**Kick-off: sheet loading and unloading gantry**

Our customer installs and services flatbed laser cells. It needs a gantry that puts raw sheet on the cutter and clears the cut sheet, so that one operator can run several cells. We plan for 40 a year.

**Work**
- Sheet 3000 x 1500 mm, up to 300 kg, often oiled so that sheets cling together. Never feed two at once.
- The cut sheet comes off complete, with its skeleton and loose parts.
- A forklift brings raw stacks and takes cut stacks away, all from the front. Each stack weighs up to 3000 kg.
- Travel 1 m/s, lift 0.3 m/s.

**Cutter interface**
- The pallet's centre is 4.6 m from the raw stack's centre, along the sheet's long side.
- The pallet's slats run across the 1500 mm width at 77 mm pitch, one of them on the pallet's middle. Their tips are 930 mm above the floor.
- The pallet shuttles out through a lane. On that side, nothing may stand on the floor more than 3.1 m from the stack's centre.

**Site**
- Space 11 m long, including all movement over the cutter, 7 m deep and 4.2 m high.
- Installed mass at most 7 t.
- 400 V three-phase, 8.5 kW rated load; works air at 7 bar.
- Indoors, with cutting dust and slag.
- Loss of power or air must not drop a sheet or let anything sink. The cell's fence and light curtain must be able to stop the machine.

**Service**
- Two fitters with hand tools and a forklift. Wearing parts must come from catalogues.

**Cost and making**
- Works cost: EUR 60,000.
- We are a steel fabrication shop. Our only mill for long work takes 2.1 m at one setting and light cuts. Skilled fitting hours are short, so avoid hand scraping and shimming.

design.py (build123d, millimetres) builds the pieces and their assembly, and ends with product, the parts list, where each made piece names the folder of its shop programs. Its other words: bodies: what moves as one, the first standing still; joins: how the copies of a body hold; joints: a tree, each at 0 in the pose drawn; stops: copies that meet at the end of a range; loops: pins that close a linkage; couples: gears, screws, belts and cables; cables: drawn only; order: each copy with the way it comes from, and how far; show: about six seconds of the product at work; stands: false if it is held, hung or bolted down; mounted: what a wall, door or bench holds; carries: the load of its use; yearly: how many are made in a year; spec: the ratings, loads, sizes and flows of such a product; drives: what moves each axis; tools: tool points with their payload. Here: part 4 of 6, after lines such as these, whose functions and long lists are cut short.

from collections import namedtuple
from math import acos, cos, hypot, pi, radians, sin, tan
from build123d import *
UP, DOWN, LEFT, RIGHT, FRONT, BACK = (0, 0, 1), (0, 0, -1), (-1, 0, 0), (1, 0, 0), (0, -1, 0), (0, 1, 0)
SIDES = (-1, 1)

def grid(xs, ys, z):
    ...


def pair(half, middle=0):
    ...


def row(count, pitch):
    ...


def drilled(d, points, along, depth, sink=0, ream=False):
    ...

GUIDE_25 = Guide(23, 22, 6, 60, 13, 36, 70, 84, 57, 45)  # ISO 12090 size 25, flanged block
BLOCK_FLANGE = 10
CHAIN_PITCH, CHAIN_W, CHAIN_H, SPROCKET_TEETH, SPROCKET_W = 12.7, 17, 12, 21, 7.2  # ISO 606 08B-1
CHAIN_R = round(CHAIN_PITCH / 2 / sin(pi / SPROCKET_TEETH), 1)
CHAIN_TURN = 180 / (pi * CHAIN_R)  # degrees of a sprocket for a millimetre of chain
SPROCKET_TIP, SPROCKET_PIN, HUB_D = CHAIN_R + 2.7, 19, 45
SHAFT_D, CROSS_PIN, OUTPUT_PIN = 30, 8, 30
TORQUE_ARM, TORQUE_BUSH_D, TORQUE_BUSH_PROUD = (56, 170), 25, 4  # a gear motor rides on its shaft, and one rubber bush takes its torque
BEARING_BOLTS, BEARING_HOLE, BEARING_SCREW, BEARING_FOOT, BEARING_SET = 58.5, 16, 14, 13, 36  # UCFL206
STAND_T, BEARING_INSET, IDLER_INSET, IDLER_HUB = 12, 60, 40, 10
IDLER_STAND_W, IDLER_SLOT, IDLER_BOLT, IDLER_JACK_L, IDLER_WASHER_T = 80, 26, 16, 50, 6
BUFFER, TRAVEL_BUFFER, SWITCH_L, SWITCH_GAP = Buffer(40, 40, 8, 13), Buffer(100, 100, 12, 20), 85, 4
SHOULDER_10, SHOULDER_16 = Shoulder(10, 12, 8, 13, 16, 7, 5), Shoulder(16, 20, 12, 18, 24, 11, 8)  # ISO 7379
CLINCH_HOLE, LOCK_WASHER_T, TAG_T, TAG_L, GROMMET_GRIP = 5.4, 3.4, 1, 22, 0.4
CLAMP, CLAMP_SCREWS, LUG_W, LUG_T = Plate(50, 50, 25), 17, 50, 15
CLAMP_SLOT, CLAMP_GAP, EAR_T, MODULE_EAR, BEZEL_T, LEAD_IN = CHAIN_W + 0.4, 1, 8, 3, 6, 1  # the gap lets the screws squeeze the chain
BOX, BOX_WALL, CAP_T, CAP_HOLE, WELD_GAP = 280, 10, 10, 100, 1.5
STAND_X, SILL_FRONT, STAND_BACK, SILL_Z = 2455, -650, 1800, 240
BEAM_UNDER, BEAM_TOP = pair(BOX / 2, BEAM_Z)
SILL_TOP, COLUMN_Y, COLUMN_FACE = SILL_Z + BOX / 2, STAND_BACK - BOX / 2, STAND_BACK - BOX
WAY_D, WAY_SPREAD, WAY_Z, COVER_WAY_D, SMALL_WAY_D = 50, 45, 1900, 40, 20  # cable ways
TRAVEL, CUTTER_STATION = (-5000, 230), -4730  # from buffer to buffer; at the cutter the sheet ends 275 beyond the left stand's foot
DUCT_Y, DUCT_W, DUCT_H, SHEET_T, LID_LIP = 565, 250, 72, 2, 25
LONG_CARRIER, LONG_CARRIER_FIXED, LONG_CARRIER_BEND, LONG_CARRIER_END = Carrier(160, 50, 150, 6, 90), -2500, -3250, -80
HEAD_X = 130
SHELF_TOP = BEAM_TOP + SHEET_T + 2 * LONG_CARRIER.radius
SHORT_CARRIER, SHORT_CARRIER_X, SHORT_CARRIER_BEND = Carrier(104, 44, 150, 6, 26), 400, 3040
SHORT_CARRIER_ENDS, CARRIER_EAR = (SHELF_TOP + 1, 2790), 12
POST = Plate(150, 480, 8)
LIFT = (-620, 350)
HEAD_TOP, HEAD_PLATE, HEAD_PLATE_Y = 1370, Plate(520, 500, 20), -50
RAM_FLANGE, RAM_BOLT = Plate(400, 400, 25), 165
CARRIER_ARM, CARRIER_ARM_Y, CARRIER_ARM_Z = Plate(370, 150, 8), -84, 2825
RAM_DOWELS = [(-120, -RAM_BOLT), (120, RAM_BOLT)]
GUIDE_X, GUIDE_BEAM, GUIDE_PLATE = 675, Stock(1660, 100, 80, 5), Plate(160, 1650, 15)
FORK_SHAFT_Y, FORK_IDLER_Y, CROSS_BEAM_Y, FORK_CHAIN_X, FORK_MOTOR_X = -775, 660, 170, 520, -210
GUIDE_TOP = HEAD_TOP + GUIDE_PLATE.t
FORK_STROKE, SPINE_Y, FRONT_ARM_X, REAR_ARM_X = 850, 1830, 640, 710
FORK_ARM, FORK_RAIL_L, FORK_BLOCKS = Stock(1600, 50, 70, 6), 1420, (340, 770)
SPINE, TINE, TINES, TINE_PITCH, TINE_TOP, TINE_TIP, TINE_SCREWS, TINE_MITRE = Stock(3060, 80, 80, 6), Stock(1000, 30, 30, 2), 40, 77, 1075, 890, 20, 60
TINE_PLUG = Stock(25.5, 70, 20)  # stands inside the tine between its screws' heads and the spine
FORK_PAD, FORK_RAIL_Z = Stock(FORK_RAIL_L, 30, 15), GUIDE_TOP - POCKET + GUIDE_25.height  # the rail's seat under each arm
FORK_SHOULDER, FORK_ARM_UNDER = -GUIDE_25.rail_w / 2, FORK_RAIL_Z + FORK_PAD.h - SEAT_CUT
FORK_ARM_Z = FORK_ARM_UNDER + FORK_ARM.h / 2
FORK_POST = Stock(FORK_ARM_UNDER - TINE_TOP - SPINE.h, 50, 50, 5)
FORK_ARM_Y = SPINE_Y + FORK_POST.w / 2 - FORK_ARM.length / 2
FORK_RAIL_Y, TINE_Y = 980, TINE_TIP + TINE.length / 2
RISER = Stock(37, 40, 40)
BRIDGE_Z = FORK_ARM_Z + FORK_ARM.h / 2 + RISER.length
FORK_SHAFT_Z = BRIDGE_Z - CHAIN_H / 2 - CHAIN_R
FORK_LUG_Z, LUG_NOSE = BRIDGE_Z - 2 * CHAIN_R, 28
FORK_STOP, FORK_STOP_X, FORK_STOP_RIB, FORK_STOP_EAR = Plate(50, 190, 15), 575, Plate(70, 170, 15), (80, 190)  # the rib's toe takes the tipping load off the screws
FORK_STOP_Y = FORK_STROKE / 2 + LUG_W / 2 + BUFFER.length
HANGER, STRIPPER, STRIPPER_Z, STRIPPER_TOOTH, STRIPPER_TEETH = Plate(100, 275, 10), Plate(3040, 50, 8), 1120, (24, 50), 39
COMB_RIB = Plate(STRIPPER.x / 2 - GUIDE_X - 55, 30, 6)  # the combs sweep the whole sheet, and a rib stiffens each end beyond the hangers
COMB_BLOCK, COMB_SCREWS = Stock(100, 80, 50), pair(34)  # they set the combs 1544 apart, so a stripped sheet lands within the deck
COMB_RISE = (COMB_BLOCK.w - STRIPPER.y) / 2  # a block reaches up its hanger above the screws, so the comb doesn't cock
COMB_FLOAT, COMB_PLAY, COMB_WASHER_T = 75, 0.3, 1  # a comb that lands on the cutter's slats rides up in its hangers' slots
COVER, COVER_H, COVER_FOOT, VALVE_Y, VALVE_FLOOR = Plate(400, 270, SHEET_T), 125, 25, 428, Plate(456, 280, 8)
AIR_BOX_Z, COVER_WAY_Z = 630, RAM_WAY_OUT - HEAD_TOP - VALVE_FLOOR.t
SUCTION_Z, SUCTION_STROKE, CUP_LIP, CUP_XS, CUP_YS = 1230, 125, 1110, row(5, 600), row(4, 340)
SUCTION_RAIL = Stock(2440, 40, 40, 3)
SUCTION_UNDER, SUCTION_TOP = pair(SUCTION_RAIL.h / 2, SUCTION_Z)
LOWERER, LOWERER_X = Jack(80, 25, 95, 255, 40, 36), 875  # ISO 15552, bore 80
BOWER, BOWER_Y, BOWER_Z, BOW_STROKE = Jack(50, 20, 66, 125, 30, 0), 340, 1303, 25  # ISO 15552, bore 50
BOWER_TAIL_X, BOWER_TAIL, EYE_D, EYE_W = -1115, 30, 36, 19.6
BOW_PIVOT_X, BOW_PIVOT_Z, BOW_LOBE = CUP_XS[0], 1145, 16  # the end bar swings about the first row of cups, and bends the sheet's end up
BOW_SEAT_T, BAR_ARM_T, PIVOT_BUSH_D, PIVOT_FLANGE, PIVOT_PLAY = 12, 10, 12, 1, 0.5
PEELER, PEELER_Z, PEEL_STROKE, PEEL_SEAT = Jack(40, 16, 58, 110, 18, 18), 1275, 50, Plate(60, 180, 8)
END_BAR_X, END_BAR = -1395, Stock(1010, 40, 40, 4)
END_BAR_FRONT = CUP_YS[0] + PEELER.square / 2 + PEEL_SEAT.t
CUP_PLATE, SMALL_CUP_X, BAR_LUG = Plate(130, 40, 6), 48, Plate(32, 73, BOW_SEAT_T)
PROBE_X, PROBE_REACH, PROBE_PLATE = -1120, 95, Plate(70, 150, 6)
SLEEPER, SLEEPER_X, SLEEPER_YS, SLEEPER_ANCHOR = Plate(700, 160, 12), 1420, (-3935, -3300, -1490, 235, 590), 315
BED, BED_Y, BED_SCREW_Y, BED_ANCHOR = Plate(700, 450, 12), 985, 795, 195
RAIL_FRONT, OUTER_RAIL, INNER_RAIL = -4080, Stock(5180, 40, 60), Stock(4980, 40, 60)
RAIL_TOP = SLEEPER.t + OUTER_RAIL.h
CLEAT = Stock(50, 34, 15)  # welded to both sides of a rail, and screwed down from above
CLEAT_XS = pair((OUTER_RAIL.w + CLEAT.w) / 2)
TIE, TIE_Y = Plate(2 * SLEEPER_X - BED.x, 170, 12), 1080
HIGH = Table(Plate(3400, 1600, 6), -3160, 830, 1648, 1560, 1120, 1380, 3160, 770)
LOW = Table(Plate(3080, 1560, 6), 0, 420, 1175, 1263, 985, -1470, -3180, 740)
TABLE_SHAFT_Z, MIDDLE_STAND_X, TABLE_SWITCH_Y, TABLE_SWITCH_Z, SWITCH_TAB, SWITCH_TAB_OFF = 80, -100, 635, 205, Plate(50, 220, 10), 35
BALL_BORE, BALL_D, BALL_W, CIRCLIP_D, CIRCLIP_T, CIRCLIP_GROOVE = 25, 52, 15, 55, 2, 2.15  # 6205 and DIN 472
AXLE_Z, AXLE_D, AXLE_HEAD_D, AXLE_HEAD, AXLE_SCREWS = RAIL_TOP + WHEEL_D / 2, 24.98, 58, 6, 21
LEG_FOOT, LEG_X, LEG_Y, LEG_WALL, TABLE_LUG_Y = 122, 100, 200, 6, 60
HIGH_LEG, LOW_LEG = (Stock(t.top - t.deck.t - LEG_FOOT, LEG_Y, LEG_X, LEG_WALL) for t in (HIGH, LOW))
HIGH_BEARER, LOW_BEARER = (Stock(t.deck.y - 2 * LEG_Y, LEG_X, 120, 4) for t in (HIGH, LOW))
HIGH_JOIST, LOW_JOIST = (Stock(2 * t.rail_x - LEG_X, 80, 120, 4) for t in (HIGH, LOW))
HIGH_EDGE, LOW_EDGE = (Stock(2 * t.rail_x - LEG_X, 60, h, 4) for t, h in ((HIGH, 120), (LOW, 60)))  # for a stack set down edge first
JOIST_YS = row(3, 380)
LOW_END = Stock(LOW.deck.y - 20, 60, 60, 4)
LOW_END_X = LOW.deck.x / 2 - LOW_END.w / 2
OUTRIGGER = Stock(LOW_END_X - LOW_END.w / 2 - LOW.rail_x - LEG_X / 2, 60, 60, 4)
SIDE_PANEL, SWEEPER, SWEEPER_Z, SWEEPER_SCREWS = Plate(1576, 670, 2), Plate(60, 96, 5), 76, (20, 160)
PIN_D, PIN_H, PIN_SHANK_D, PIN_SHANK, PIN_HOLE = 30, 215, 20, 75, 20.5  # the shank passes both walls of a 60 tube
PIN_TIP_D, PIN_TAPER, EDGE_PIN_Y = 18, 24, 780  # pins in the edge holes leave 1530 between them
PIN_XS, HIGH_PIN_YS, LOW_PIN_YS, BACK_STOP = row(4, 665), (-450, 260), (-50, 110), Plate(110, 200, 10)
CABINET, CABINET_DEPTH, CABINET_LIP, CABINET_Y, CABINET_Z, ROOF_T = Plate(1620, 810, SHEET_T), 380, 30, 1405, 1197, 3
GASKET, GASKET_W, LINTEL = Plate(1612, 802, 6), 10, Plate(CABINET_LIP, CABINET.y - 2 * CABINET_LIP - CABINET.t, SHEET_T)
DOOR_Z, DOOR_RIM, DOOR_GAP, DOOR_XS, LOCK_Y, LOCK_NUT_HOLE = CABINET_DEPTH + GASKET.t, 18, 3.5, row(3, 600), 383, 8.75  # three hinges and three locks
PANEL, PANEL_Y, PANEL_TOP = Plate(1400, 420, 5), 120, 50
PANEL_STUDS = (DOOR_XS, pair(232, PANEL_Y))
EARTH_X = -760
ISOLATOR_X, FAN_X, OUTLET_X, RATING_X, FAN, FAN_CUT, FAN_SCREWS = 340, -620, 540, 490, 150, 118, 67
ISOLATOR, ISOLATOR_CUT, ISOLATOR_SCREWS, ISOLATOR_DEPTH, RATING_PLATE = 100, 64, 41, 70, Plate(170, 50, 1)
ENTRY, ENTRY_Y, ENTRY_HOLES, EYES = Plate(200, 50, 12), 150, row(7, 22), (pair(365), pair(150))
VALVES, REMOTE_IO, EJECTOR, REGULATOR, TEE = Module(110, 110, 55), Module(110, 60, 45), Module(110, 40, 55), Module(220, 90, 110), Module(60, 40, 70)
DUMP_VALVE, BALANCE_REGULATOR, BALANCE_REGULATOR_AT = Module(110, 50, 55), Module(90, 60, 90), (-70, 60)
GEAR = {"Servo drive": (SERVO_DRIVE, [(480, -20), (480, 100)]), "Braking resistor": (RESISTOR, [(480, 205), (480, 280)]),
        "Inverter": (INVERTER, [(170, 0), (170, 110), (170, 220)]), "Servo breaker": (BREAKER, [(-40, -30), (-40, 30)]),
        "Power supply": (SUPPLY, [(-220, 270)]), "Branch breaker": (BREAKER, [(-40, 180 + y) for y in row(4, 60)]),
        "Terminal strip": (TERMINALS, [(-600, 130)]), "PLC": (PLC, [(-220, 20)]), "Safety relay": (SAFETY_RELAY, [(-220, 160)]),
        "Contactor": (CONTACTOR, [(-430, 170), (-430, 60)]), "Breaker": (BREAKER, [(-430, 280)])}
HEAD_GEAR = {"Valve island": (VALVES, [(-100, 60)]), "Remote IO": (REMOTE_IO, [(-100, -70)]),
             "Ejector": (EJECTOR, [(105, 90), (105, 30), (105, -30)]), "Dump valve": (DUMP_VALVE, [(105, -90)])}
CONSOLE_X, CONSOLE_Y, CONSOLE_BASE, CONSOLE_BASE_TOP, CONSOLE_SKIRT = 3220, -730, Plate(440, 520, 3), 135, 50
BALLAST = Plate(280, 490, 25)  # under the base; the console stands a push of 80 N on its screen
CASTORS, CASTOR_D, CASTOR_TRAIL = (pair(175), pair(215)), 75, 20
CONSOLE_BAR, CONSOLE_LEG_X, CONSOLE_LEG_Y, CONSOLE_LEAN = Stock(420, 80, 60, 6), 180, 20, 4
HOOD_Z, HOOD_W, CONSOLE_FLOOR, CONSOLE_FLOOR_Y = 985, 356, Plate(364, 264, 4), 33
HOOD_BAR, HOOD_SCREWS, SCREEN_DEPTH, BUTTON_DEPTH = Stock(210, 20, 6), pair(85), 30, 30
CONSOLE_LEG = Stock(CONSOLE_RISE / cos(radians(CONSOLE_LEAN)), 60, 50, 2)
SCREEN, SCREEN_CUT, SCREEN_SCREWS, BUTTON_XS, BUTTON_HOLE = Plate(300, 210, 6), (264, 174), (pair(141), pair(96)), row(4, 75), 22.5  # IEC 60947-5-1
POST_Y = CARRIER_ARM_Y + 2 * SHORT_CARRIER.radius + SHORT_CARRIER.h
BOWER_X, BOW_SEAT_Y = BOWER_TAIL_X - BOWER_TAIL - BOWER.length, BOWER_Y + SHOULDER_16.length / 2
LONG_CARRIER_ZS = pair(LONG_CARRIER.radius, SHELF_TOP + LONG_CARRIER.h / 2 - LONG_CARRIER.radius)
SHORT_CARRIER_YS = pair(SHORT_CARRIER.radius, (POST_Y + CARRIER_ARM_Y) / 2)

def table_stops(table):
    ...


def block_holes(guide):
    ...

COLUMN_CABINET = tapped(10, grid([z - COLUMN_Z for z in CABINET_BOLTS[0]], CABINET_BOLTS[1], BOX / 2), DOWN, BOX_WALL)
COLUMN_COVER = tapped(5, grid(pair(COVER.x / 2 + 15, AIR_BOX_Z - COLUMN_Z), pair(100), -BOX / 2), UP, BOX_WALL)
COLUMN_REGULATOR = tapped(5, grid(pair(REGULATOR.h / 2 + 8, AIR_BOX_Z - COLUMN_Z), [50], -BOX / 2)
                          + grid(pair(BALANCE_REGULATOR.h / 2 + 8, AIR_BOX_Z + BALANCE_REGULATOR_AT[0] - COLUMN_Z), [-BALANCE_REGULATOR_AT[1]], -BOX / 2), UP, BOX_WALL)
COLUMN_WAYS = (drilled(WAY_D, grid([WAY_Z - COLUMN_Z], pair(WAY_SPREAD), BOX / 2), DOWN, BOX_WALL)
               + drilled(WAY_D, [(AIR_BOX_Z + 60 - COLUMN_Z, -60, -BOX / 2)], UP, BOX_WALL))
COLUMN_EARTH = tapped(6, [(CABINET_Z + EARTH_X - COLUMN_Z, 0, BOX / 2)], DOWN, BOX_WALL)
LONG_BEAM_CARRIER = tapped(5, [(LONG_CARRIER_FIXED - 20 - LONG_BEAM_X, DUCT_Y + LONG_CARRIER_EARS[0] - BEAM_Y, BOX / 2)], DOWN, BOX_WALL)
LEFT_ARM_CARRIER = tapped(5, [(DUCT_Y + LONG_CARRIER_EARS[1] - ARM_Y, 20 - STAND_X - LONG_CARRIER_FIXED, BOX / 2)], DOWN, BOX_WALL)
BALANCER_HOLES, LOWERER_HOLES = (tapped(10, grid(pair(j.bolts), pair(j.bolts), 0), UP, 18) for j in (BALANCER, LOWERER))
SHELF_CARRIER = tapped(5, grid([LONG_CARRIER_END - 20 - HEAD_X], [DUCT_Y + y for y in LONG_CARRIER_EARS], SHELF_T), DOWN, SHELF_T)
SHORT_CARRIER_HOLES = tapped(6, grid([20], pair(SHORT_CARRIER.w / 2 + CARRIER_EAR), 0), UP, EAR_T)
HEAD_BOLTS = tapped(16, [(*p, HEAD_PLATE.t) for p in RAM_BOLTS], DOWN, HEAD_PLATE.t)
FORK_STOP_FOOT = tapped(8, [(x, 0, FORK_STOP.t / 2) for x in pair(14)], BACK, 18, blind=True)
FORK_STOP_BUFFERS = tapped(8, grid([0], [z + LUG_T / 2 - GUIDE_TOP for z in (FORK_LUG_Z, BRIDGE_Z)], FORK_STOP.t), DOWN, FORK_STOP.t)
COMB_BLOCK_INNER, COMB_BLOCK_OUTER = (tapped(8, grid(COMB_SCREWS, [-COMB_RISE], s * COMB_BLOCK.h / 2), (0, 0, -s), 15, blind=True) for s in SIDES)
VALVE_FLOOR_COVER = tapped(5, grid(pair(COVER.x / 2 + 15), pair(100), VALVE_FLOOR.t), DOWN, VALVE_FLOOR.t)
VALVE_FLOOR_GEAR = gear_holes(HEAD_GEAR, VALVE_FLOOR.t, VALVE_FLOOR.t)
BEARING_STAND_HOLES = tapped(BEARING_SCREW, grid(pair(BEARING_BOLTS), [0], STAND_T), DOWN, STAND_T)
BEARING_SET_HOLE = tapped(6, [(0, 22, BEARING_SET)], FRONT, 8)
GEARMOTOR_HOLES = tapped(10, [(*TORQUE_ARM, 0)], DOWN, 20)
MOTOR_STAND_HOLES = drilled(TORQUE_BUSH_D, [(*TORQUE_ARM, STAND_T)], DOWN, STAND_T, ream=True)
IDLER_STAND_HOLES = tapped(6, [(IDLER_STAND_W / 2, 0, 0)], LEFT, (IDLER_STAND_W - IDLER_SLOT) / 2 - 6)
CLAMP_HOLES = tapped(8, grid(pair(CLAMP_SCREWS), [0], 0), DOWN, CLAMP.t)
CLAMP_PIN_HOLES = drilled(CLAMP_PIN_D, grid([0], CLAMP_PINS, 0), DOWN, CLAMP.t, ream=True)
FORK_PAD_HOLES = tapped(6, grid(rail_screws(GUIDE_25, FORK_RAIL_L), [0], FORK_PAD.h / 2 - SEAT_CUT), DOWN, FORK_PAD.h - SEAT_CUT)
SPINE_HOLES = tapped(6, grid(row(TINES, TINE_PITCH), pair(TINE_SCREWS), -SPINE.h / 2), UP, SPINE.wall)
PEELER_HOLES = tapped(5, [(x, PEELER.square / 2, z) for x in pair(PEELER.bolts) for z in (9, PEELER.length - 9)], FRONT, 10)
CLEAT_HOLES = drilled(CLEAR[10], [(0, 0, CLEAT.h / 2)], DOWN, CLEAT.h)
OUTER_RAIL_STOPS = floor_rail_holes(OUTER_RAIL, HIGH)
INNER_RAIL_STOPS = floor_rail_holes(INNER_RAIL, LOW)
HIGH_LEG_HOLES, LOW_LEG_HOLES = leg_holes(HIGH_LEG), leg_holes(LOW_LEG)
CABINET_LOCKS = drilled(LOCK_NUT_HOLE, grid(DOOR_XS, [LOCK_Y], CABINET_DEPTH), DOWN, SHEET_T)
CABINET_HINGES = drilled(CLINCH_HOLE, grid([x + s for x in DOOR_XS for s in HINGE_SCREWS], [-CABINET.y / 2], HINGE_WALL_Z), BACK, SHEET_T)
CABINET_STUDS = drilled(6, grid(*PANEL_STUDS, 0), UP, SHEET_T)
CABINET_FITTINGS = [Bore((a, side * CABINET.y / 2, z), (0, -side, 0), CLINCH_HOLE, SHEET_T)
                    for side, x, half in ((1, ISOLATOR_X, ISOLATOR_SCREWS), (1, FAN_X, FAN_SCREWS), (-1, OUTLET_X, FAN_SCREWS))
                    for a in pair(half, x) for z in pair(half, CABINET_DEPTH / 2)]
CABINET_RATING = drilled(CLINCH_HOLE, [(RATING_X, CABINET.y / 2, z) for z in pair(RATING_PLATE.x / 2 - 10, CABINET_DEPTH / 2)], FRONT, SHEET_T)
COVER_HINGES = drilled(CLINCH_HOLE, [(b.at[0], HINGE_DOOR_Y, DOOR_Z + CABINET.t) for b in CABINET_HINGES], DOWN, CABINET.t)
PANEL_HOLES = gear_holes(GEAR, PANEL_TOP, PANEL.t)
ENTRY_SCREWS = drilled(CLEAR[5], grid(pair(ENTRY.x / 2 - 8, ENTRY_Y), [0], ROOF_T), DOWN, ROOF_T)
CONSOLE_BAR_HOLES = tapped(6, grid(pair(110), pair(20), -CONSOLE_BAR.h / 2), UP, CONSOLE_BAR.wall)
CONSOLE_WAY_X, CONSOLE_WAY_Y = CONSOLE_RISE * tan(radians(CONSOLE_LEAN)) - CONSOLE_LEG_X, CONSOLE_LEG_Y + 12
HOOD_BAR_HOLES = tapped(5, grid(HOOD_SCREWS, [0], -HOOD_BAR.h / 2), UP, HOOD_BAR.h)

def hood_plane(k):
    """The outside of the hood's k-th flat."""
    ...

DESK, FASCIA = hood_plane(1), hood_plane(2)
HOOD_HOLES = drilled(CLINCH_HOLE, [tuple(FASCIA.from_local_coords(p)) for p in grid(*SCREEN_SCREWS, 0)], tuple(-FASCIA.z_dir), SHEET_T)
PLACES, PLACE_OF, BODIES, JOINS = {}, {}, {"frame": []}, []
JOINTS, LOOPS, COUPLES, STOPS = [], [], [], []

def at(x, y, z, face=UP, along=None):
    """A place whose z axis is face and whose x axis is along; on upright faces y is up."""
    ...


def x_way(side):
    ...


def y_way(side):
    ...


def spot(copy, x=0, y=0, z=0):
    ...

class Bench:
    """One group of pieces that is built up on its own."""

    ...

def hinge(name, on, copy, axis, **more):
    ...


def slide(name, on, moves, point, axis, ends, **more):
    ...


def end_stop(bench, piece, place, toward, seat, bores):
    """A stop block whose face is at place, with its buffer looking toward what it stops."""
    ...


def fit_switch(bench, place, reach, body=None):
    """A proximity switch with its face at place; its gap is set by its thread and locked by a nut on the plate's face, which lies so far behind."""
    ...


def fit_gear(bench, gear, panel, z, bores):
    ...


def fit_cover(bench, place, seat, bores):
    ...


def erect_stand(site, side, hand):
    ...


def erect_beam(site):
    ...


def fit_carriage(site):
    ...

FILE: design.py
def hang_cable_chains(site):
    site.put("Long chain bracket", at(LONG_CARRIER_FIXED, DUCT_Y, BEAM_TOP + SHEET_T, UP, LEFT))
    for copy, bores in (("Long beam-1", LONG_BEAM_CARRIER), ("Left arm-1", LEFT_ARM_CARRIER)):
        site.screws("Screw M5x20", [copy], bores, EAR_T + SHEET_T)
    site.put("Long chain bracket", at(LONG_CARRIER_END, DUCT_Y, SHELF_TOP, UP, LEFT), body="carriage")
    site.screws("Screw M5x16", ["Shelf-1"], SHELF_CARRIER, EAR_T, body="carriage")
    bends = site.thread("Long chain bend", at(LONG_CARRIER_BEND, DUCT_Y, sum(LONG_CARRIER_ZS) / 2, FRONT), "long chain")
    for y, z, face, body in ((POST_Y, SHORT_CARRIER_ENDS[0], FRONT, "carriage"), (CARRIER_ARM_Y, SHORT_CARRIER_ENDS[1], BACK, "head")):
        end = site.put("Short chain bracket", at(HEAD_X + SHORT_CARRIER_X, y, z, face, UP), way=UP, travel=600, body=body)
        site.screws("Screw M6x16", end, SHORT_CARRIER_HOLES, POST.t, body=body)
    bends += site.thread("Short chain bend", at(HEAD_X + SHORT_CARRIER_X, sum(SHORT_CARRIER_YS) / 2, SHORT_CARRIER_BEND, LEFT, DOWN), "short chain")
    slide("long chain", "frame", "long chain", spot(bends[0]), RIGHT, [v / 2 for v in TRAVEL], lifts_off=True)
    slide("short chain", "carriage", "short chain", spot(bends[1]), UP, [v / 2 for v in LIFT])
    COUPLES.extend({"follows": name, "drive": axis, "ratio": 0.5, "cable": True} for name, axis in (("long chain", "travel"), ("short chain", "lift")))


def fit_bearings(bench, name, stands):
    inserts = []
    for stand in stands:
        seat = PLACE_OF[stand] * Pos(0, 0, STAND_T)
        bench.put("Flange bearing", seat, way=UP)
        inserts += bench.put("Bearing insert", seat, body=name + " shaft", unit=True)
    bench.screws("Screw M14x25", stands, BEARING_STAND_HOLES, BEARING_FOOT, travel=35, then=(0, 0, 300))
    return inserts


def fit_gearmotor(bench, name, stand):
    place = PLACE_OF[stand[0]] * Pos(0, 0, -TORQUE_BUSH_PROUD)
    bench.grommets("Torque bush", stand[0], MOTOR_STAND_HOLES, -STAND_T, travel=30)
    motor = bench.put("Gearmotor", place, travel=-50, then=(0, 0, 400))
    output = bench.put("Gearmotor output", place, body=name + " shaft", unit=True)
    bench.screws("Screw M10x35", motor, GEARMOTOR_HOLES, STAND_T + 2 * TORQUE_BUSH_PROUD, travel=45)
    return output


def fit_chains(bench, name, carrier, x0, chain_x, shaft_y, idler_y, z, chain, shaft_copy, output, inserts, sprockets, idler_stands):
    """Pins the shaft, and fits idlers and chains."""
    body, chains = name + " shaft", []
    bench.screws("Set screw M6x8", inserts, BEARING_SET_HOLE, 1, travel=20, body=body)
    for hub, along in [(output[0], OUTPUT_PIN), *[(s, SPROCKET_PIN) for s in sprockets]]:
        bench.put("Cross pin", Pos(spot(hub, z=along)) * Pos(0, 0, -HUB_D / 2), travel=48, body=body, press=[hub, *shaft_copy])
    hinge(body, carrier, shaft_copy[0], RIGHT)
    for s, hand, stand, sprocket in zip(SIDES, ("left", "right"), idler_stands, sprockets):
        idler_body, toward = f"{name} {hand} idler", RIGHT if spot(stand)[0] > x0 + s * chain_x else LEFT
        place = at(x0 + s * chain_x, idler_y, z, toward)
        bench.put("Idler hub", place, way=UP)
        idler = bench.put("Idler", place, body=idler_body, unit=True)
        bench.put("Idler washer", *[place * Pos(0, 0, IDLER_INSET + z) for z in (-IDLER_WASHER_T, STAND_T)], way=UP, travel=80)
        bench.put("Bolt M16x90", place * Pos(0, 0, IDLER_INSET + STAND_T + IDLER_WASHER_T), travel=100)
        bench.put("Nut M16", place * Pos(0, 0, -IDLER_HUB) * Rot(180, 0, 0), travel=25)
        bench.screws("Nut M6", [stand], IDLER_STAND_HOLES, 0)
        bench.screws("Idler jack screw", [stand], IDLER_STAND_HOLES, IDLER_JACK_L - (IDLER_STAND_W - IDLER_BOLT) / 2)
        chains += bench.thread(chain, at(x0 + s * chain_x, (shaft_y + idler_y) / 2, z, RIGHT))
        hinge(idler_body, carrier, idler[0], RIGHT)
        COUPLES.append({"follows": idler_body, "drive": body, "between": [*idler, sprocket], "belt": chains[-1]})
    return chains


def clamp_chains(bench, lugs, body, aside, then):
    """Each clamp comes in below its strand, and up around it under the lug; its pins go through the chain into the lug."""
    clamps = []
    for lug in lugs:
        b = Bench("clamp of " + lug, body)
        clamps += b.put("Chain clamp", PLACE_OF[lug] * Pos(0, 0, -CLAMP_GAP))
        b.screws("Clamp pin", clamps[-1:], CLAMP_PIN_HOLES, -CLAMP.t, press=clamps[-1:])
        bench.take(b, (0, 0, -25), tuple(round(-aside * v) for v in Plane(PLACE_OF[lug]).x_dir), then)
    bench.screws("Screw M8x30", clamps, CLAMP_HOLES, LUG_T + CLAMP_GAP, travel=40, body=body)
    return clamps


def build_fork(side, name, arm_x):
    b, out = Bench(name, name), y_way(side)
    spine = b.put("Spine", at(HEAD_X, side * SPINE_Y, TINE_TOP + SPINE.h / 2))
    b.put("Spine cap", *[at(HEAD_X + s * SPINE.length / 2, side * SPINE_Y, TINE_TOP + SPINE.h / 2, x_way(s)) for s in SIDES], weld=spine)
    pads, lugs, foot = [], [], TINE_TOP + SPINE.h
    for s in SIDES:
        x, lug_y = HEAD_X + s * arm_x, side * FORK_STROKE / 2
        post = b.put("Fork post", at(x, side * SPINE_Y, foot + FORK_POST.length / 2, RIGHT, UP), way=UP, weld=spine)
        b.put("Gusset", *[at(x + g * FORK_POST.h / 2, side * SPINE_Y, foot, y_way(-g)) for g in SIDES], way=UP, weld=spine + post)
        arm = b.put("Fork arm", at(x, side * FORK_ARM_Y, FORK_ARM_Z, UP, out), weld=post)
        b.put("Post web", at(x, side * (SPINE_Y - FORK_POST.w / 2), foot + FORK_POST.length, x_way(side), y_way(-side)), way=y_way(-side), weld=post + arm)
        b.put("Fork arm cap", *[at(x, side * FORK_ARM_Y + e * FORK_ARM.length / 2, FORK_ARM_Z, y_way(e)) for e in SIDES], weld=arm)
        if side < 0:
            lugs += b.put("Fork lug", at(HEAD_X + s * FORK_CHAIN_X, lug_y, FORK_LUG_Z, UP, x_way(s)), weld=arm)
        else:
            riser = b.put("Bridge riser", at(x, lug_y, BRIDGE_Z - RISER.length / 2, RIGHT, UP), way=UP, weld=arm)
            lugs += b.put("Fork bridge", at(HEAD_X + s * FORK_CHAIN_X, lug_y, BRIDGE_Z, UP, x_way(s)), weld=riser)
        pads += b.put("Fork rail pad", at(x, side * FORK_RAIL_Y, FORK_ARM_UNDER - FORK_PAD.h / 2, DOWN, out), weld=arm)
    b.put("Fork rail", *[at(x, side * FORK_RAIL_Y, FORK_RAIL_Z, DOWN, out) for x in pair(arm_x, HEAD_X)])
    b.screws("Screw M6x20", pads, FORK_PAD_HOLES, GUIDE_25.grip)
    b.put("Tine", *[at(HEAD_X + x, side * TINE_Y, TINE_TOP - TINE.h / 2, UP, out) for x in row(TINES, TINE_PITCH)], way=DOWN)
    plug_z = TINE_TOP - TINE.h + TINE.wall + TINE_PLUG.length / 2
    b.put("Tine plug", *[at(HEAD_X + x, side * SPINE_Y, plug_z, RIGHT, UP) for x in row(TINES, TINE_PITCH)], way=out, travel=110)
    b.screws("Button screw M6x40", spine, SPINE_HOLES, TINE.h)
    return b, lugs


def fit_cups(bench, spots, under, grip, stem, nut, cup, hose=BACK):
    bench.put(stem, *[at(x, y, under, UP, hose) for x, y, _ in spots], way=DOWN, travel=100)
    bench.put(nut, *[at(x, y, under + grip) for x, y, _ in spots], travel=40)
    bench.put(cup, *[at(x, y, CUP_LIP) for x, y, _ in spots], way=DOWN, travel=30)


def build_end_bar():
    b, x, under = Bench("end bar", "end bar"), HEAD_X + END_BAR_X, SUCTION_UNDER - CUP_PLATE.t
    bar = b.put("End bar", at(x, END_BAR_FRONT + END_BAR.length / 2, SUCTION_Z, UP, BACK))
    b.put("Bar lug", *[at(x, y, SUCTION_TOP, FRONT) for y in pair(BOW_SEAT_Y + BAR_LUG.t / 2)], way=UP, weld=bar)
    cheek = BOW_SEAT_Y - PIVOT_PLAY - PIVOT_FLANGE
    arms = b.put("Bar arm", *[at(HEAD_X + BOW_PIVOT_X, y, SUCTION_Z, FRONT) for y in pair(cheek - BAR_ARM_T / 2)], way=RIGHT, weld=bar)
    b.put("Cup plate", *[at(x, y, under) for y in CUP_YS[1:]], way=DOWN, weld=bar)
    b.put("Peel seat", at(x, END_BAR_FRONT, SUCTION_UNDER, FRONT), weld=bar)
    for s, arm in zip(SIDES, arms):
        b.put("Pivot bush", at(HEAD_X + BOW_PIVOT_X, s * cheek, BOW_PIVOT_Z, y_way(s)), travel=30, press=[arm])
    fit_cups(b, grid(pair(SMALL_CUP_X, x), CUP_YS[1:], 0), under, CUP_PLATE.t, "Small cup stem", "Thin nut M12", "Small cup")
    cylinder = b.put("Peel cylinder", at(x, CUP_YS[0], PEELER_Z), way=FRONT)
    b.put("Peel rod", at(x, CUP_YS[0], PEELER_Z), body="peeler", unit=True)
    b.screws("Screw M5x16", cylinder, PEELER_HOLES, PEEL_SEAT.t, travel=30)
    b.body = "peeler"
    b.put("Cup plate", at(x, CUP_YS[0], under), way=DOWN)
    b.put("Thin nut M12", at(x, CUP_YS[0], under, DOWN), travel=30)
    fit_cups(b, grid(pair(SMALL_CUP_X, x), CUP_YS[:1], 0), under, CUP_PLATE.t, "Small cup stem", "Thin nut M12", "Small cup")
    return b


def build_suction_frame():
    b = Bench("suction frame", "suction frame")
    rails = b.put("Suction rail", *[at(HEAD_X, y, SUCTION_Z) for y in CUP_YS[::3]])
    rungs = b.put("Suction rung", *[at(HEAD_X + x, 0, SUCTION_Z, UP, BACK) for x in CUP_XS], weld=rails)
    for k in (0, 3):
        b.put("Suction tie", at(HEAD_X + (CUP_XS[k] + CUP_XS[k + 1]) / 2, 0, SUCTION_Z), weld=rungs[k:k + 2])
    for rail, y in zip(rails, CUP_YS[::3]):
        b.put("Stem sleeve", *[at(HEAD_X + x, y, SUCTION_UNDER) for x in CUP_XS], travel=50, weld=[rail])
        b.put("Rod sleeve", *[at(x, y, SUCTION_UNDER) for x in pair(LOWERER_X, HEAD_X)], travel=50, weld=[rail])
    for rung, x in zip(rungs, CUP_XS):
        b.put("Stem sleeve", *[at(HEAD_X + x, y, SUCTION_UNDER) for y in CUP_YS[1:3]], travel=50, weld=[rung])
    b.put("Bow seat", *[at(HEAD_X + BOW_PIVOT_X, y, SUCTION_Z, FRONT) for y in pair(BOW_SEAT_Y + BOW_SEAT_T / 2)], way=RIGHT, travel=60, then=(0, 0, 300), weld=rungs[:1])
    probe = at(HEAD_X + PROBE_X, CUP_YS[0] - PROBE_REACH, SUCTION_TOP)
    b.put("Probe plate", probe, weld=rails[:1])
    fit_cups(b, grid([HEAD_X + x for x in CUP_XS], CUP_YS, 0), SUCTION_UNDER, SUCTION_RAIL.h, "Cup stem", "Thin nut M16", "Suction cup", RIGHT)
    b.put("Double sheet probe", probe, way=DOWN, travel=100)
    b.take(build_end_bar(), (-200, 0, 0))
    pivots = b.put("Shoulder screw 10", *[at(HEAD_X + BOW_PIVOT_X, s * BOW_SEAT_Y, BOW_PIVOT_Z, y_way(-s)) for s in SIDES], travel=40)
    hinge("end bar", "suction frame", pivots[0], BACK)
    slide("peel", "end bar", "peeler", (HEAD_X + END_BAR_X, CUP_YS[0], PEELER_Z), UP, (0, PEEL_STROKE))
    for s, name in zip(SIDES, ("bow", "rear bow")):
        place = at(HEAD_X + BOWER_X, s * BOWER_Y, BOWER_Z, RIGHT)
        b.put("Bow cylinder", place, way=UP, body=name + " cylinder")
        rod = b.put("Bow rod", place, body=name + " rod", unit=True)
        tail, eye = (b.put("Shoulder screw 16", at(HEAD_X + x, s * BOW_SEAT_Y, BOWER_Z, y_way(-s)), travel=50, body=body)[0]
                     for x, body in ((BOWER_TAIL_X, "suction frame"), (END_BAR_X, "end bar")))
        hinge(name + " cylinder", "suction frame", tail, BACK)
        slide(name, name + " cylinder", name + " rod", spot(rod[0]), RIGHT, (0, BOW_STROKE))
        LOOPS.append({"between": [name + " rod", "end bar"], "at": spot(eye), "axis": BACK})
    return b


def hang_comb(head, side, name, hangers):
    """A stripper comb hangs by its weight at the foot of its hangers' slots."""
    b, face = Bench(name, name), GUIDE_BEAM.length / 2
    comb = b.put("Stripper", at(HEAD_X, side * (face - COMB_BLOCK.h), STRIPPER_Z, y_way(-side)))
    b.put("Comb rib", *[at(HEAD_X + s * (STRIPPER.x - COMB_RIB.x) / 2, side * (face - COMB_BLOCK.h + COMB_RIB.y / 2), STRIPPER_Z + STRIPPER.y / 2 - COMB_RIB.t) for s in SIDES],
          way=y_way(side), weld=comb)
    blocks = b.put("Comb block", *[at(x, side * (face - COMB_BLOCK.h / 2), STRIPPER_Z + COMB_RISE, y_way(side)) for x in pair(GUIDE_X, HEAD_X)])
    b.screws("Screw M8x20", blocks, COMB_BLOCK_INNER, STRIPPER.t)
    head.take(b, (0, 0, -300))
    head.screws("Comb washer", blocks, COMB_BLOCK_OUTER, SHOULDER_10.length - COMB_WASHER_T, body=name)
    screws = head.screws("Shoulder screw 10", blocks, COMB_BLOCK_OUTER, 0, body=name)
    slide(name, "head", name, spot(screws[0]), UP, (0, COMB_FLOAT), holds_by="load")
    STOPS.extend({"joint": name, "at": end, "between": [screws[0], hangers[0]]} for end in (0, COMB_FLOAT))

def build_head():
    b, z = Bench("head", "head"), HEAD_TOP - GUIDE_BEAM.h / 2
    beams = b.put("Guide beam", *[at(x, 0, z, UP, BACK) for x in pair(GUIDE_X, HEAD_X)])
    cross = b.put("Cross beam", *[at(HEAD_X, y, z) for y in (FORK_SHAFT_Y, FORK_IDLER_Y)], weld=beams)
    middle = b.put("Middle beam", *[at(HEAD_X, y, z) for y in pair(CROSS_BEAM_Y)], weld=beams)
    hangers = []
    for s, beam in zip(SIDES, beams):
        b.put("Guide plate" if s > 0 else "Left guide plate", at(HEAD_X + s * GUIDE_X, 0, HEAD_TOP, UP, x_way(s)), weld=[beam])
        hangers += b.put("Hanger", *[at(HEAD_X + s * GUIDE_X, e * GUIDE_BEAM.length / 2, HEAD_TOP, y_way(e)) for e in SIDES], weld=[beam])
    plate = b.put("Head plate", at(HEAD_X, 0, HEAD_TOP), weld=middle)
    floor = b.put("Valve floor", at(HEAD_X, VALVE_Y, HEAD_TOP, UP, BACK), weld=plate + cross[1:])
    stands = b.put("Head bearing stand", *[at(HEAD_X + s * (FORK_CHAIN_X - BEARING_INSET), FORK_SHAFT_Y, FORK_SHAFT_Z, x_way(-s)) for s in SIDES], way=UP, weld=cross[:1])
    torque_arm = b.put("Head motor stand", at(HEAD_X + FORK_MOTOR_X - TORQUE_BUSH_PROUD, FORK_SHAFT_Y, FORK_SHAFT_Z, LEFT), way=UP, weld=cross[:1])
    idler_stands = b.put("Head idler stand", *[at(x, FORK_IDLER_Y, FORK_SHAFT_Z, LEFT) for x in pair(FORK_CHAIN_X - IDLER_INSET - STAND_T / 2, HEAD_X)], way=UP, weld=cross[1:])
    b.put("Dowel", *[at(HEAD_X + x, y, HEAD_TOP) for x, y in RAM_DOWELS], travel=50, press=plate)
    blocks = b.put("Fork block", *[at(x, side * y, FORK_RAIL_Z, DOWN, BACK) for side, arm_x in zip(SIDES, (FRONT_ARM_X, REAR_ARM_X))
                                   for x in pair(arm_x, HEAD_X) for y in FORK_BLOCKS], way=UP)
    b.put("Screw M6x20", *[Pos(spot(c, *h.at)) * Pos(0, 0, BLOCK_FLANGE) for c in blocks for h in block_holes(GUIDE_25)], travel=60)
    inserts, output = fit_bearings(b, "fork", stands), fit_gearmotor(b, "fork", torque_arm)
    shaft_copy = b.put("Fork shaft", at(HEAD_X, FORK_SHAFT_Y, FORK_SHAFT_Z), way=RIGHT, travel=1600, body="fork shaft")
    corners = grid(pair(LOWERER_X, HEAD_X), CUP_YS[::3], GUIDE_TOP)
    for corner in corners:
        cylinder = b.put("Frame cylinder", at(*corner))
        b.put("Frame rod", at(*corner), body="suction frame", unit=True)
        b.screws("Screw M10x30", cylinder, LOWERER_HOLES, GUIDE_PLATE.t)
    lugs = {}
    for side, name, arm_x in ((-1, "front fork", FRONT_ARM_X), (1, "rear fork", REAR_ARM_X)):
        fork, lugs[name] = build_fork(side, name, arm_x)
        b.take(fork, (0, side * 800, 0))
    for k, e in enumerate(SIDES):
        for x in pair(FORK_STOP_X, HEAD_X):
            group = Bench(f"fork stop {x} {k}", "head")
            stop = group.put("Fork stop", at(x, e * (FORK_STOP_Y + FORK_STOP.t), GUIDE_TOP, y_way(-e)))
            group.put("Fork stop rib", at(x, e * (FORK_STOP_Y + FORK_STOP.t), GUIDE_TOP, x_way(e)), way=y_way(e), weld=stop)
            buffers = group.screws("Buffer", stop, FORK_STOP_BUFFERS, 0)
            b.take(group, (0, e * 10, 0), (0, 0, 250))
            b.screws("Screw M8x30", stop, FORK_STOP_FOOT, GUIDE_PLATE.t)
        STOPS.append({"joint": "fork", "at": k * FORK_STROKE, "between": [lugs["front fork"][1], buffers[0]]})
        STOPS.append({"joint": "rear fork", "at": (1 - k) * FORK_STROKE, "between": [lugs["rear fork"][1], buffers[1]]})
    for y in pair(FORK_STROKE / 2):
        fit_switch(b, at(HEAD_X + FORK_STOP_X, y, FORK_LUG_Z - SWITCH_GAP, DOWN), FORK_LUG_Z - SWITCH_GAP - HEAD_TOP)
    sprockets = []
    for s in SIDES:
        sprockets += b.put("Sprocket", at(HEAD_X + s * FORK_CHAIN_X, FORK_SHAFT_Y, FORK_SHAFT_Z, x_way(-s)), way=x_way(s), travel=45, body="fork shaft")
    chains = fit_chains(b, "fork", "head", HEAD_X, FORK_CHAIN_X, FORK_SHAFT_Y, FORK_IDLER_Y, FORK_SHAFT_Z, "Fork chain", shaft_copy, output, inserts, sprockets, idler_stands)
    front, rear = (clamp_chains(b, lugs[name], name, 120, (0, 0, 300)) for name in lugs)
    COUPLES.append({"follows": "fork shaft", "drive": "fork", "ratio": CHAIN_TURN, "between": [sprockets[0], front[0]], "belt": chains[0]})
    COUPLES.append({"follows": "rear fork", "drive": "fork shaft", "ratio": 1 / CHAIN_TURN, "between": [rear[0], sprockets[0]], "belt": chains[0]})
    for k, name in enumerate(("front comb", "rear comb")):
        hang_comb(b, SIDES[k], name, hangers[k::2])
    b.take(build_suction_frame(), (0, 0, -450))
    b.put("Rod nut", *[at(x, y, SUCTION_UNDER, DOWN) for x, y, _ in corners], travel=40, body="suction frame")
    b.put("Floor grommet", PLACE_OF[floor[0]] * Pos(0, 0, VALVE_FLOOR.t), press=floor)
    fit_gear(b, HEAD_GEAR, floor, VALVE_FLOOR.t, VALVE_FLOOR_GEAR)
    fit_cover(b, PLACE_OF[floor[0]] * Pos(0, 0, VALVE_FLOOR.t), floor, VALVE_FLOOR_COVER)
    for joint, stroke, rod, cylinder in (("suction", SUCTION_STROKE, "Frame rod-1", "Frame cylinder-1"), ("bow", BOW_STROKE, "Bow rod-1", "Bow cylinder-1"), ("peel", PEEL_STROKE, "Peel rod-1", "Peel cylinder-1")):
        STOPS.extend({"joint": joint, "at": end, "between": [rod, cylinder]} for end in (0, stroke))
    return b


def fit_wheel(table_bench, leg, bores, rail, number):
    """Wheel, two ball bearings and spacers go up into the leg, and the axle through them."""
    table = table_bench.name
    body, hub = f"{table} wheel {number}", PLACE_OF[leg] * Pos(bores[0].at[0], 0, 0) * Rot(0, 0, 90)
    b = Bench(body, body)
    wheel = b.put("Wheel", hub)
    for z in (-BALL_W, 0):
        b.put("Wheel bearing outer", hub * Pos(0, 0, z), travel=60, press=wheel)
        b.put("Wheel bearing inner", hub * Pos(0, 0, z), body=table, unit=True)
    b.put("Circlip", hub * Pos(0, 0, BALL_W), travel=30, snap=wheel)
    b.put("Wheel spacer", hub * Pos(0, 0, BALL_W), hub * Rot(180, 0, 0) * Pos(0, 0, BALL_W), travel=40, body=table)
    table_bench.take(b, (0, 0, -200))
    table_bench.put("Axle", hub * Pos(0, 0, LEG_X / 2), travel=110)
    table_bench.screws("Button screw M6x12", [leg], bores[1:3], AXLE_HEAD)
    hinge(body, table, wheel[0], RIGHT)
    COUPLES.append({"follows": body, "drive": table, "between": [*wheel, rail], "friction": True})


def build_table(table, word, leg, bearer, joist, edge, bores, rails):
    b = Bench(word.lower() + " table", word.lower() + " table")
    under, chain_side = table.top - table.deck.t, 1 if table.chain_x > table.rail_x else -1
    joists = b.put(word + " joist", *[at(0, table.y + y, under - joist.h / 2) for y in JOIST_YS])
    legs, bearers, edges = {}, {}, []
    for s in SIDES:
        bearers[s] = b.put(word + " bearer", at(s * table.rail_x, table.y, under - bearer.h / 2, UP, BACK), way=x_way(s), weld=joists)
        for e in SIDES:
            legs[s, e], = b.put(word + " leg", at(s * table.rail_x, table.y + e * (table.deck.y - LEG_Y) / 2, LEG_FOOT + leg.length / 2, x_way(s * chain_side), UP), way=y_way(e), weld=bearers[s])
    for e in SIDES:
        y = table.y + e * table.edge_y
        edges += b.put(word + " edge tube", at(0, y, under - edge.h / 2, UP, x_way(e)), weld=[legs[s, e] for s in SIDES])
        for s in SIDES:
            b.put("Gusset", at(s * (table.rail_x - LEG_X / 2), y, under - edge.h, y_way(-s), x_way(-s)), way=x_way(-s), weld=[legs[s, e], edges[-1]])
    for s in SIDES:
        if table is LOW:
            x, arms = s * (LOW_END_X - (LOW_END.w + OUTRIGGER.length) / 2), []
            for y, root in zip(row(3, table.edge_y - 5), (legs[s, -1], *bearers[s], legs[s, 1])):
                arms += b.put("Outrigger", at(x, table.y + y, under - OUTRIGGER.h / 2), weld=[root])
            edges += b.put("Low end tube", at(s * LOW_END_X, table.y, under - LOW_END.h / 2, UP, BACK), weld=arms)
        else:
            b.put("Pin sleeve", *[at(s * table.rail_x, table.y + y, under - bearer.h) for y in HIGH_PIN_YS], travel=130, weld=bearers[s])
            b.put("Pin sleeve", *[at(x, table.y + s * EDGE_PIN_Y, under - edge.h) for x in PIN_XS], travel=130, weld=[edges[s > 0]])
            b.put("Side panel", at(s * (table.rail_x + LEG_X / 2), table.y, under - SIDE_PANEL.y / 2, x_way(s)), weld=[legs[s, e] for e in SIDES])
    lugs = []
    for s in SIDES:
        lug = at(s * table.chain_x, table.y + (table.deck.y - LEG_Y) / 2 + TABLE_LUG_Y, TABLE_SHAFT_Z + CHAIN_R + CHAIN_H / 2, UP, x_way(-s * chain_side))
        lugs += b.put("Table lug", lug, way=DOWN, weld=[legs[s, 1]])
    deck = b.put(word + " deck", at(0, table.y, under), weld=edges + joists)
    if table is LOW:
        b.put("Back stop", at(PIN_D / 2 - LOW_END_X, table.y + sum(LOW_PIN_YS) / 2, table.top + BACK_STOP.y / 2, LEFT), way=UP, weld=deck)
    pins = grid([-LOW_END_X], LOW_PIN_YS, 0) if table is LOW else [(-table.rail_x, HIGH_PIN_YS[0], 0)]
    b.put("Sheet pin" if table is LOW else "Stack pin", *[at(x, table.y + y, table.top) for x, y, _ in pins], travel=80, rests=deck)
    sweepers = {}
    for number, ((s, e), copy) in enumerate(legs.items(), 1):
        fit_wheel(b, copy, bores, rails[s > 0], number)
        sweepers[e], = b.put("Sweeper", at(s * table.rail_x, table.y + e * table.deck.y / 2, SWEEPER_Z, y_way(e)))
        outer = [h for h in bores[3:] if e * (spot(copy, *h.at)[1] - spot(copy)[1]) > 0]
        b.screws("Button screw M6x12", [copy], outer, SWEEPER.t)
    return b, lugs, sweepers


def lay_track(site):
    b = Bench("drive bed")
    tie = b.put("Bed tie", at(0, TIE_Y, 0))
    beds = {s: b.put("Drive bed", at(s * SLEEPER_X, BED_Y, 0, UP, x_way(s)), way=x_way(s), weld=tie) for s in SIDES}
    stands, motor_stands, idler_stands, away = {HIGH: [], LOW: []}, {}, {HIGH: [], LOW: []}, {HIGH: -1, LOW: 1}
    for t in (LOW, HIGH):
        end = 1 if t.motor_x > 0 else -1
        for s in SIDES:
            stands[t] += b.put("Track bearing stand", at(s * (t.chain_x - BEARING_INSET), t.shaft_y, TABLE_SHAFT_Z, x_way(-s)), way=UP, weld=beds[s])
        motor_stands[t] = b.put("Track motor stand", at(t.motor_x + end * TORQUE_BUSH_PROUD, t.shaft_y, TABLE_SHAFT_Z, x_way(end)), way=UP, weld=beds[end])
    stands[HIGH] += b.put("Track bearing stand", at(MIDDLE_STAND_X, HIGH.shaft_y, TABLE_SHAFT_Z, RIGHT), way=UP, weld=tie)
    site.take(b, (0, 0, 50), (0, 1500, 0))
    for s in SIDES:
        for y in SLEEPER_YS:
            idlers, switches = y == SLEEPER_YS[1], y == SLEEPER_YS[-1] and s > 0
            b = Bench(f"sleeper {s} {y}") if idlers or switches else site
            sleeper = b.put("Sleeper", at(s * SLEEPER_X, y, 0, UP, x_way(s)))
            for t in (LOW, HIGH):
                if idlers:
                    idler_stands[t] += b.put("Track idler stand", at(s * (t.chain_x + away[t] * (IDLER_INSET + STAND_T / 2)), y, TABLE_SHAFT_Z, RIGHT), way=UP, weld=sleeper)
                if switches:
                    b.put("Switch tab", at(t.chain_x + away[t] * SWITCH_TAB_OFF, TABLE_SWITCH_Y, SLEEPER.t, x_way(away[t])), way=UP, weld=sleeper)
            if b is not site:
                site.take(b, (0, 0, 300))
    site.put("Track anchor", *[at(x, y, SLEEPER.t) for s in SIDES for x in pair(SLEEPER_ANCHOR, s * SLEEPER_X) for y in (*SLEEPER_YS, *pair(BED_ANCHOR, BED_Y))], travel=40)
    chains, sprockets, words = {}, {}, {LOW: "Low", HIGH: "High"}
    inserts = {t: fit_bearings(site, word.lower() + " table", stands[t]) for t, word in words.items()}
    for t, word in words.items():
        name = word.lower() + " table"
        output = fit_gearmotor(site, name, motor_stands[t])
        sprockets[t] = site.put("Sprocket", *[at(s * t.chain_x, t.shaft_y, TABLE_SHAFT_Z, x_way(-s)) for s in SIDES], way=BACK, body=name + " shaft")
        shaft_copy = site.put(word + " shaft", at(0, t.shaft_y, TABLE_SHAFT_Z), way=RIGHT, travel=3400, body=name + " shaft")
        chains[t] = fit_chains(site, name, "frame", 0, t.chain_x, t.shaft_y, SLEEPER_YS[1], TABLE_SHAFT_Z, word + " chain", shaft_copy, output, inserts[t], sprockets[t], idler_stands[t])
    rails, buffers = {HIGH: [], LOW: []}, {}
    for t, piece, rail, stops in ((LOW, "Inner rail", INNER_RAIL, INNER_RAIL_STOPS), (HIGH, "Outer rail", OUTER_RAIL, OUTER_RAIL_STOPS)):
        for x in pair(t.rail_x):
            b = Bench(f"rail {x}")
            bar = b.put(piece, at(x, RAIL_FRONT + rail.length / 2, RAIL_TOP - rail.h / 2, UP, BACK))
            cleats = b.put("Rail cleat", *[at(x + s, y, SLEEPER.t + CLEAT.h / 2, UP, BACK) for s in CLEAT_XS for y in (*SLEEPER_YS, BED_SCREW_Y)], weld=bar)
            for k, e in enumerate(SIDES):
                buffers[t, e], = end_stop(b, "Rail stop", (x, table_stops(t)[k], RAIL_TOP, UP), y_way(-e), bar, stops[2 * k:2 * k + 2])
            site.take(b, (0, 0, 300))
            site.screws("Screw M10x25", cleats, CLEAT_HOLES, 0)
            rails[t] += bar
        face = t.rail_x + away[t] * (LEG_X / 2 + SWITCH_GAP)
        fit_switch(site, at(face, TABLE_SWITCH_Y, TABLE_SWITCH_Z, x_way(away[t])), abs(t.chain_x - face) + SWITCH_TAB_OFF + SWITCH_TAB.t)
    for t, word, *stock in ((LOW, "Low", LOW_LEG, LOW_BEARER, LOW_JOIST, LOW_EDGE, LOW_LEG_HOLES), (HIGH, "High", HIGH_LEG, HIGH_BEARER, HIGH_JOIST, HIGH_EDGE, HIGH_LEG_HOLES)):
        table, lugs, sweepers = build_table(t, word, *stock, rails[t])
        site.take(table, (0, 0, 200), (0, -5000, 0))
        clamps = clamp_chains(site, lugs, table.name, *((650, (0, 0, 300)) if t is LOW else (150, (0, 250, 0))))
        COUPLES.append({"follows": table.name + " shaft", "drive": table.name, "ratio": -CHAIN_TURN, "between": [sprockets[t][0], clamps[0]], "belt": chains[t][0]})
        STOPS.extend({"joint": table.name, "at": end, "between": [sweepers[e], buffers[t, e]]} for e, end in zip(SIDES, sorted((0, t.stroke))))


def hang_cabinet(site):
    b, wall, middle = Bench("cabinet"), STAND_X + BOX / 2, STAND_X + (BOX + CABINET_DEPTH) / 2
    front, rear = pair(CABINET.y / 2, CABINET_Y)
    place = at(wall, CABINET_Y, CABINET_Z, RIGHT, UP)
    shell = b.put("Cabinet shell", place)
    b.nuts("Clinch nut", shell[0], CABINET_HINGES + CABINET_FITTINGS + CABINET_RATING, press=shell)
    b.nuts("Clinch nut M6", shell[0], CABINET_LOCKS, press=shell)
    b.put("Panel stud", *[place * Pos(hole.at) for hole in CABINET_STUDS], way=LEFT, travel=30, press=shell)
    roof = b.put("Cabinet roof", at(middle, CABINET_Y, CABINET_Z + CABINET.x / 2, UP, FRONT), weld=shell)
    floor = b.put("Cabinet floor", at(middle, CABINET_Y, CABINET_Z - CABINET.x / 2, DOWN, FRONT), weld=shell)
    for s, end in zip(SIDES, (floor, roof)):
        b.put("Cabinet lintel", place * Pos(s * (CABINET.x - LINTEL.x) / 2, 0, CABINET_DEPTH - LINTEL.t), weld=end)
    b.put("Eye bolt", *[PLACE_OF[roof[0]] * Pos(p) for p in grid(*EYES, ROOF_T)], travel=30)
    b.put("Nut M8", *[PLACE_OF[roof[0]] * Pos(p) * Rot(180, 0, 0) for p in grid(*EYES, 0)], travel=30)
    b.put("Cable entry", PLACE_OF[floor[0]] * Pos(ENTRY_Y, 0, ROOF_T))
    b.screws("Screw M5x20", floor, ENTRY_SCREWS, ENTRY.t)
    b.nuts("Nut M5", floor[0], ENTRY_SCREWS)
    gear = Bench("gear panel")
    fit_gear(gear, GEAR, gear.put("Gear panel", place), PANEL_TOP, PANEL_HOLES)
    b.take(gear, (500, 0, 0))
    b.put("Nut M6", *[place * Pos(p) for p in grid(*PANEL_STUDS, CABINET.t + PANEL.t)], travel=30)
    b.put("Isolator", at(middle, front, CABINET_Z + ISOLATOR_X, FRONT))
    b.put("Isolator knob", at(middle, front, CABINET_Z + ISOLATOR_X, FRONT), unit=True)
    b.put("Filter fan", at(middle, front, CABINET_Z + FAN_X, FRONT))
    b.put("Outlet filter", at(middle, rear, CABINET_Z + OUTLET_X, BACK))
    b.screws("Button screw M4x12", shell, CABINET_FITTINGS, BEZEL_T)
    b.put("Rating plate", at(middle, front, CABINET_Z + RATING_X, FRONT))
    b.screws("Button screw M4x8", shell, CABINET_RATING, RATING_PLATE.t)
    site.take(b, (600, 0, 0))
    column = ["Right column-1"]
    site.screws("Screw M10x16", column, COLUMN_CABINET, CABINET.t)
    site.grommets("Way grommet", column[0], COLUMN_WAYS[:2], CABINET.t)
    site.put("Ring terminal", place * Pos(EARTH_X, CABINET_Y - COLUMN_Y, CABINET.t))
    site.screws("Button screw M6x12", column, COLUMN_EARTH, CABINET.t + TAG_T)
    b, inside = Bench("cabinet cover"), place * at(EARTH_X, 0, DOOR_Z, DOWN)
    cover = b.put("Cabinet cover", place)
    b.put("Earth stud", inside * Pos(0, 0, -CABINET.t), way=RIGHT, press=cover)
    b.nuts("Clinch nut", cover[0], COVER_HINGES, press=cover)
    b.put("Door gasket", place * Pos(0, 0, CABINET_DEPTH), way=LEFT, glue=cover)
    b.put("Door hinge", *[place * Pos(x, 0, 0) for x in DOOR_XS], way=BACK)
    b.screws("Button screw M4x12", cover, COVER_HINGES, BEZEL_T)
    b.put("Ring terminal", inside)
    b.put("Nut M6", inside * Pos(0, 0, TAG_T))
    site.take(b, (300, 0, 0))
    site.screws("Button screw M4x12", shell, CABINET_HINGES, BEZEL_T)
    site.screws("Door lock", shell, CABINET_LOCKS, GASKET.t + CABINET.t)
    air_box = at(STAND_X - BOX / 2, COLUMN_Y, AIR_BOX_Z, LEFT, UP)
    site.put("Air unit", air_box * Pos(0, -50, 0))
    site.put("Balance regulator", air_box * Pos(*BALANCE_REGULATOR_AT, 0))
    site.screws("Button screw M5x8", column, COLUMN_REGULATOR, MODULE_EAR)
    site.grommets("Way grommet", column[0], COLUMN_WAYS[2:])
    fit_cover(site, air_box, column, COLUMN_COVER)


def build_console():
    here = Pos(CONSOLE_X, CONSOLE_Y, 0)
    b, top = Bench("console"), CONSOLE_BASE_TOP + CONSOLE_BAR.h
    bar = b.put("Console bar", here * Pos(0, CONSOLE_LEG_Y, top - CONSOLE_BAR.h / 2))
    c, t = cos(radians(CONSOLE_LEAN)), sin(radians(CONSOLE_LEAN))
    legs = b.put("Console leg", *[here * at(s * CONSOLE_LEG_X, CONSOLE_LEG_Y, top, (-s * c, 0, -t), (-s * t, 0, c)) * Pos(CONSOLE_LEG.length / 2, 0, 0) for s in SIDES], way=UP, weld=bar)
    floor = b.put("Console floor", here * Pos(0, CONSOLE_FLOOR_Y, HOOD_Z - CONSOLE_FLOOR.t), weld=legs)
    b.put("Console base", here * Pos(0, 0, CONSOLE_BASE_TOP), way=DOWN)
    b.put("Console ballast", here * Pos(0, 0, CONSOLE_BASE_TOP - CONSOLE_BASE.t - BALLAST.t), way=DOWN)
    b.screws("Button screw M6x40", bar, CONSOLE_BAR_HOLES, CONSOLE_BASE.t + BALLAST.t)
    b.grommets("Console sleeve", bar[0], drilled(SMALL_WAY_D, [(-CONSOLE_LEG_X, 0, -CONSOLE_BAR.h / 2)], UP, CONSOLE_BAR.h), CONSOLE_BASE.t, travel=80)
    b.grommets("Small grommet", floor[0], drilled(SMALL_WAY_D, [(CONSOLE_WAY_X, CONSOLE_WAY_Y - CONSOLE_FLOOR_Y, CONSOLE_FLOOR.t)], DOWN, CONSOLE_FLOOR.t))
    for x, y, z in grid(*CASTORS, CONSOLE_BASE_TOP):
        b.put("Castor", here * Pos(x, y - CASTOR_TRAIL, CASTOR_D / 2), way=DOWN)
        b.put("Castor wheel", here * Pos(x, y - CASTOR_TRAIL, CASTOR_D / 2), unit=True)
        b.put("Thin nut M12", here * Pos(x, y, z), travel=30)
    h, desk = Bench("hood"), here * Pos(0, 0, HOOD_Z)
    hood = h.put("Hood", desk)
    h.nuts("Clinch nut", hood[0], HOOD_HOLES, press=hood)
    cheeks, bars = [], []
    for s in SIDES:
        cheeks += h.put("Hood cheek", desk * at(s * (HOOD_W + SHEET_T) / 2 - SHEET_T / 2, 0, 0, RIGHT), way=x_way(s), weld=hood)
        bars += h.put("Hood bar", desk * at(s * (HOOD_W - HOOD_BAR.w) / 2, CONSOLE_FLOOR_Y, HOOD_BAR.h / 2, UP, BACK), way=DOWN, weld=cheeks[-1:])
    h.put("Hood back", desk * hood_plane(4).offset(-SHEET_T).location * Pos(0, -0.5, 0), weld=cheeks)
    h.put("Touch screen", desk * FASCIA.location, travel=60)
    h.screws("Button screw M4x12", hood, HOOD_HOLES, SCREEN.t, travel=30)
    for piece, xs in (("Stop button", BUTTON_XS[:1]), ("Push button", BUTTON_XS[1:])):
        h.put(piece, *[desk * DESK.location * Pos(x, 0, 0) for x in xs], travel=60)
    h.put("Button nut", *[desk * DESK.location * Pos(x, 0, -SHEET_T) * Rot(180, 0, 0) for x in BUTTON_XS], travel=60)
    b.take(h, (0, 0, 100))
    b.screws("Button screw M5x10", bars, HOOD_BAR_HOLES, CONSOLE_FLOOR.t)
    return b


SITE = Bench("site")
erect_stand(SITE, -1, "Left")
erect_stand(SITE, 1, "Right")
erect_beam(SITE)
fit_carriage(SITE)
hang_cable_chains(SITE)
SITE.take(build_head(), (0, 0, -450), (0, -3000, 0))
for bolt in HEAD_BOLTS:
    aside = (300 if bolt.at[0] >= 0 else -300, 0, 0) if bolt.at[1] >= 0 else None
    SITE.screws("Lock washer", ["Head plate-1"], [bolt], RAM_FLANGE.t, then=aside, body="head")
    SITE.screws("Bolt M16x45", ["Head plate-1"], [bolt], RAM_FLANGE.t + LOCK_WASHER_T, then=aside, body="head")
lay_track(SITE)
hang_cabinet(SITE)
SITE.take(build_console(), (600, 0, 0))


# Cables and hoses
# Each electric lead has all its cores; plugs, push-in fittings and the ties that fix the leads are left out

CABLES = []
POWER, SIGNAL, AIR, EARTH = "black rubber", "#4a4a4c plastic", "#20242c plastic", "green plastic"


def run(body, d, *corners):
    """Points and directions along straight lengths between the corners, which are rounded to 3.3 diameters."""
    points = [Vector(c) for c in corners]
    ways = [(b - a).normalized() for a, b in zip(points, points[1:])]
    marks = [(points[0], ways[0])]
    for p, a, b in zip(points[1:], ways, ways[1:]):
        setback = max(3.3 * d * tan(radians(a.get_angle(b)) / 2), d)
        marks += [(p - a * setback, a), (p + b * setback, b)]
    return [[body, [round(v, 2) for v in p], [round(v, 4) for v in way]] for p, way in [*marks, (points[-1], ways[-1])]]


def cable(d, finish, *runs):
    CABLES.append({"d": d, "finish": finish, "through": sum(runs, [])})


def port(copy, end, y=0):
    """A terminal or port on a unit's face, in the row at that end."""
    sizes = {**GEAR, **HEAD_GEAR, "Air unit": [REGULATOR], "Air tee": [TEE]}
    size = sizes[copy.rpartition("-")[0]][0]
    return spot(copy, end * size.h / 3, y, size.d)


def long_bend(y):
    low, high = LONG_CARRIER_ZS
    return [["long chain", (LONG_CARRIER_BEND, y, low), LEFT], ["long chain", (LONG_CARRIER_BEND - LONG_CARRIER.radius, y, (low + high) / 2), UP],
            ["long chain", (LONG_CARRIER_BEND, y, high), RIGHT]]


def short_bend(x):
    front, rear = SHORT_CARRIER_YS
    return [["short chain", (x, rear, SHORT_CARRIER_BEND), UP], ["short chain", (x, (front + rear) / 2, SHORT_CARRIER_BEND + SHORT_CARRIER.radius), FRONT],
            ["short chain", (x, front, SHORT_CARRIER_BEND), DOWN]]
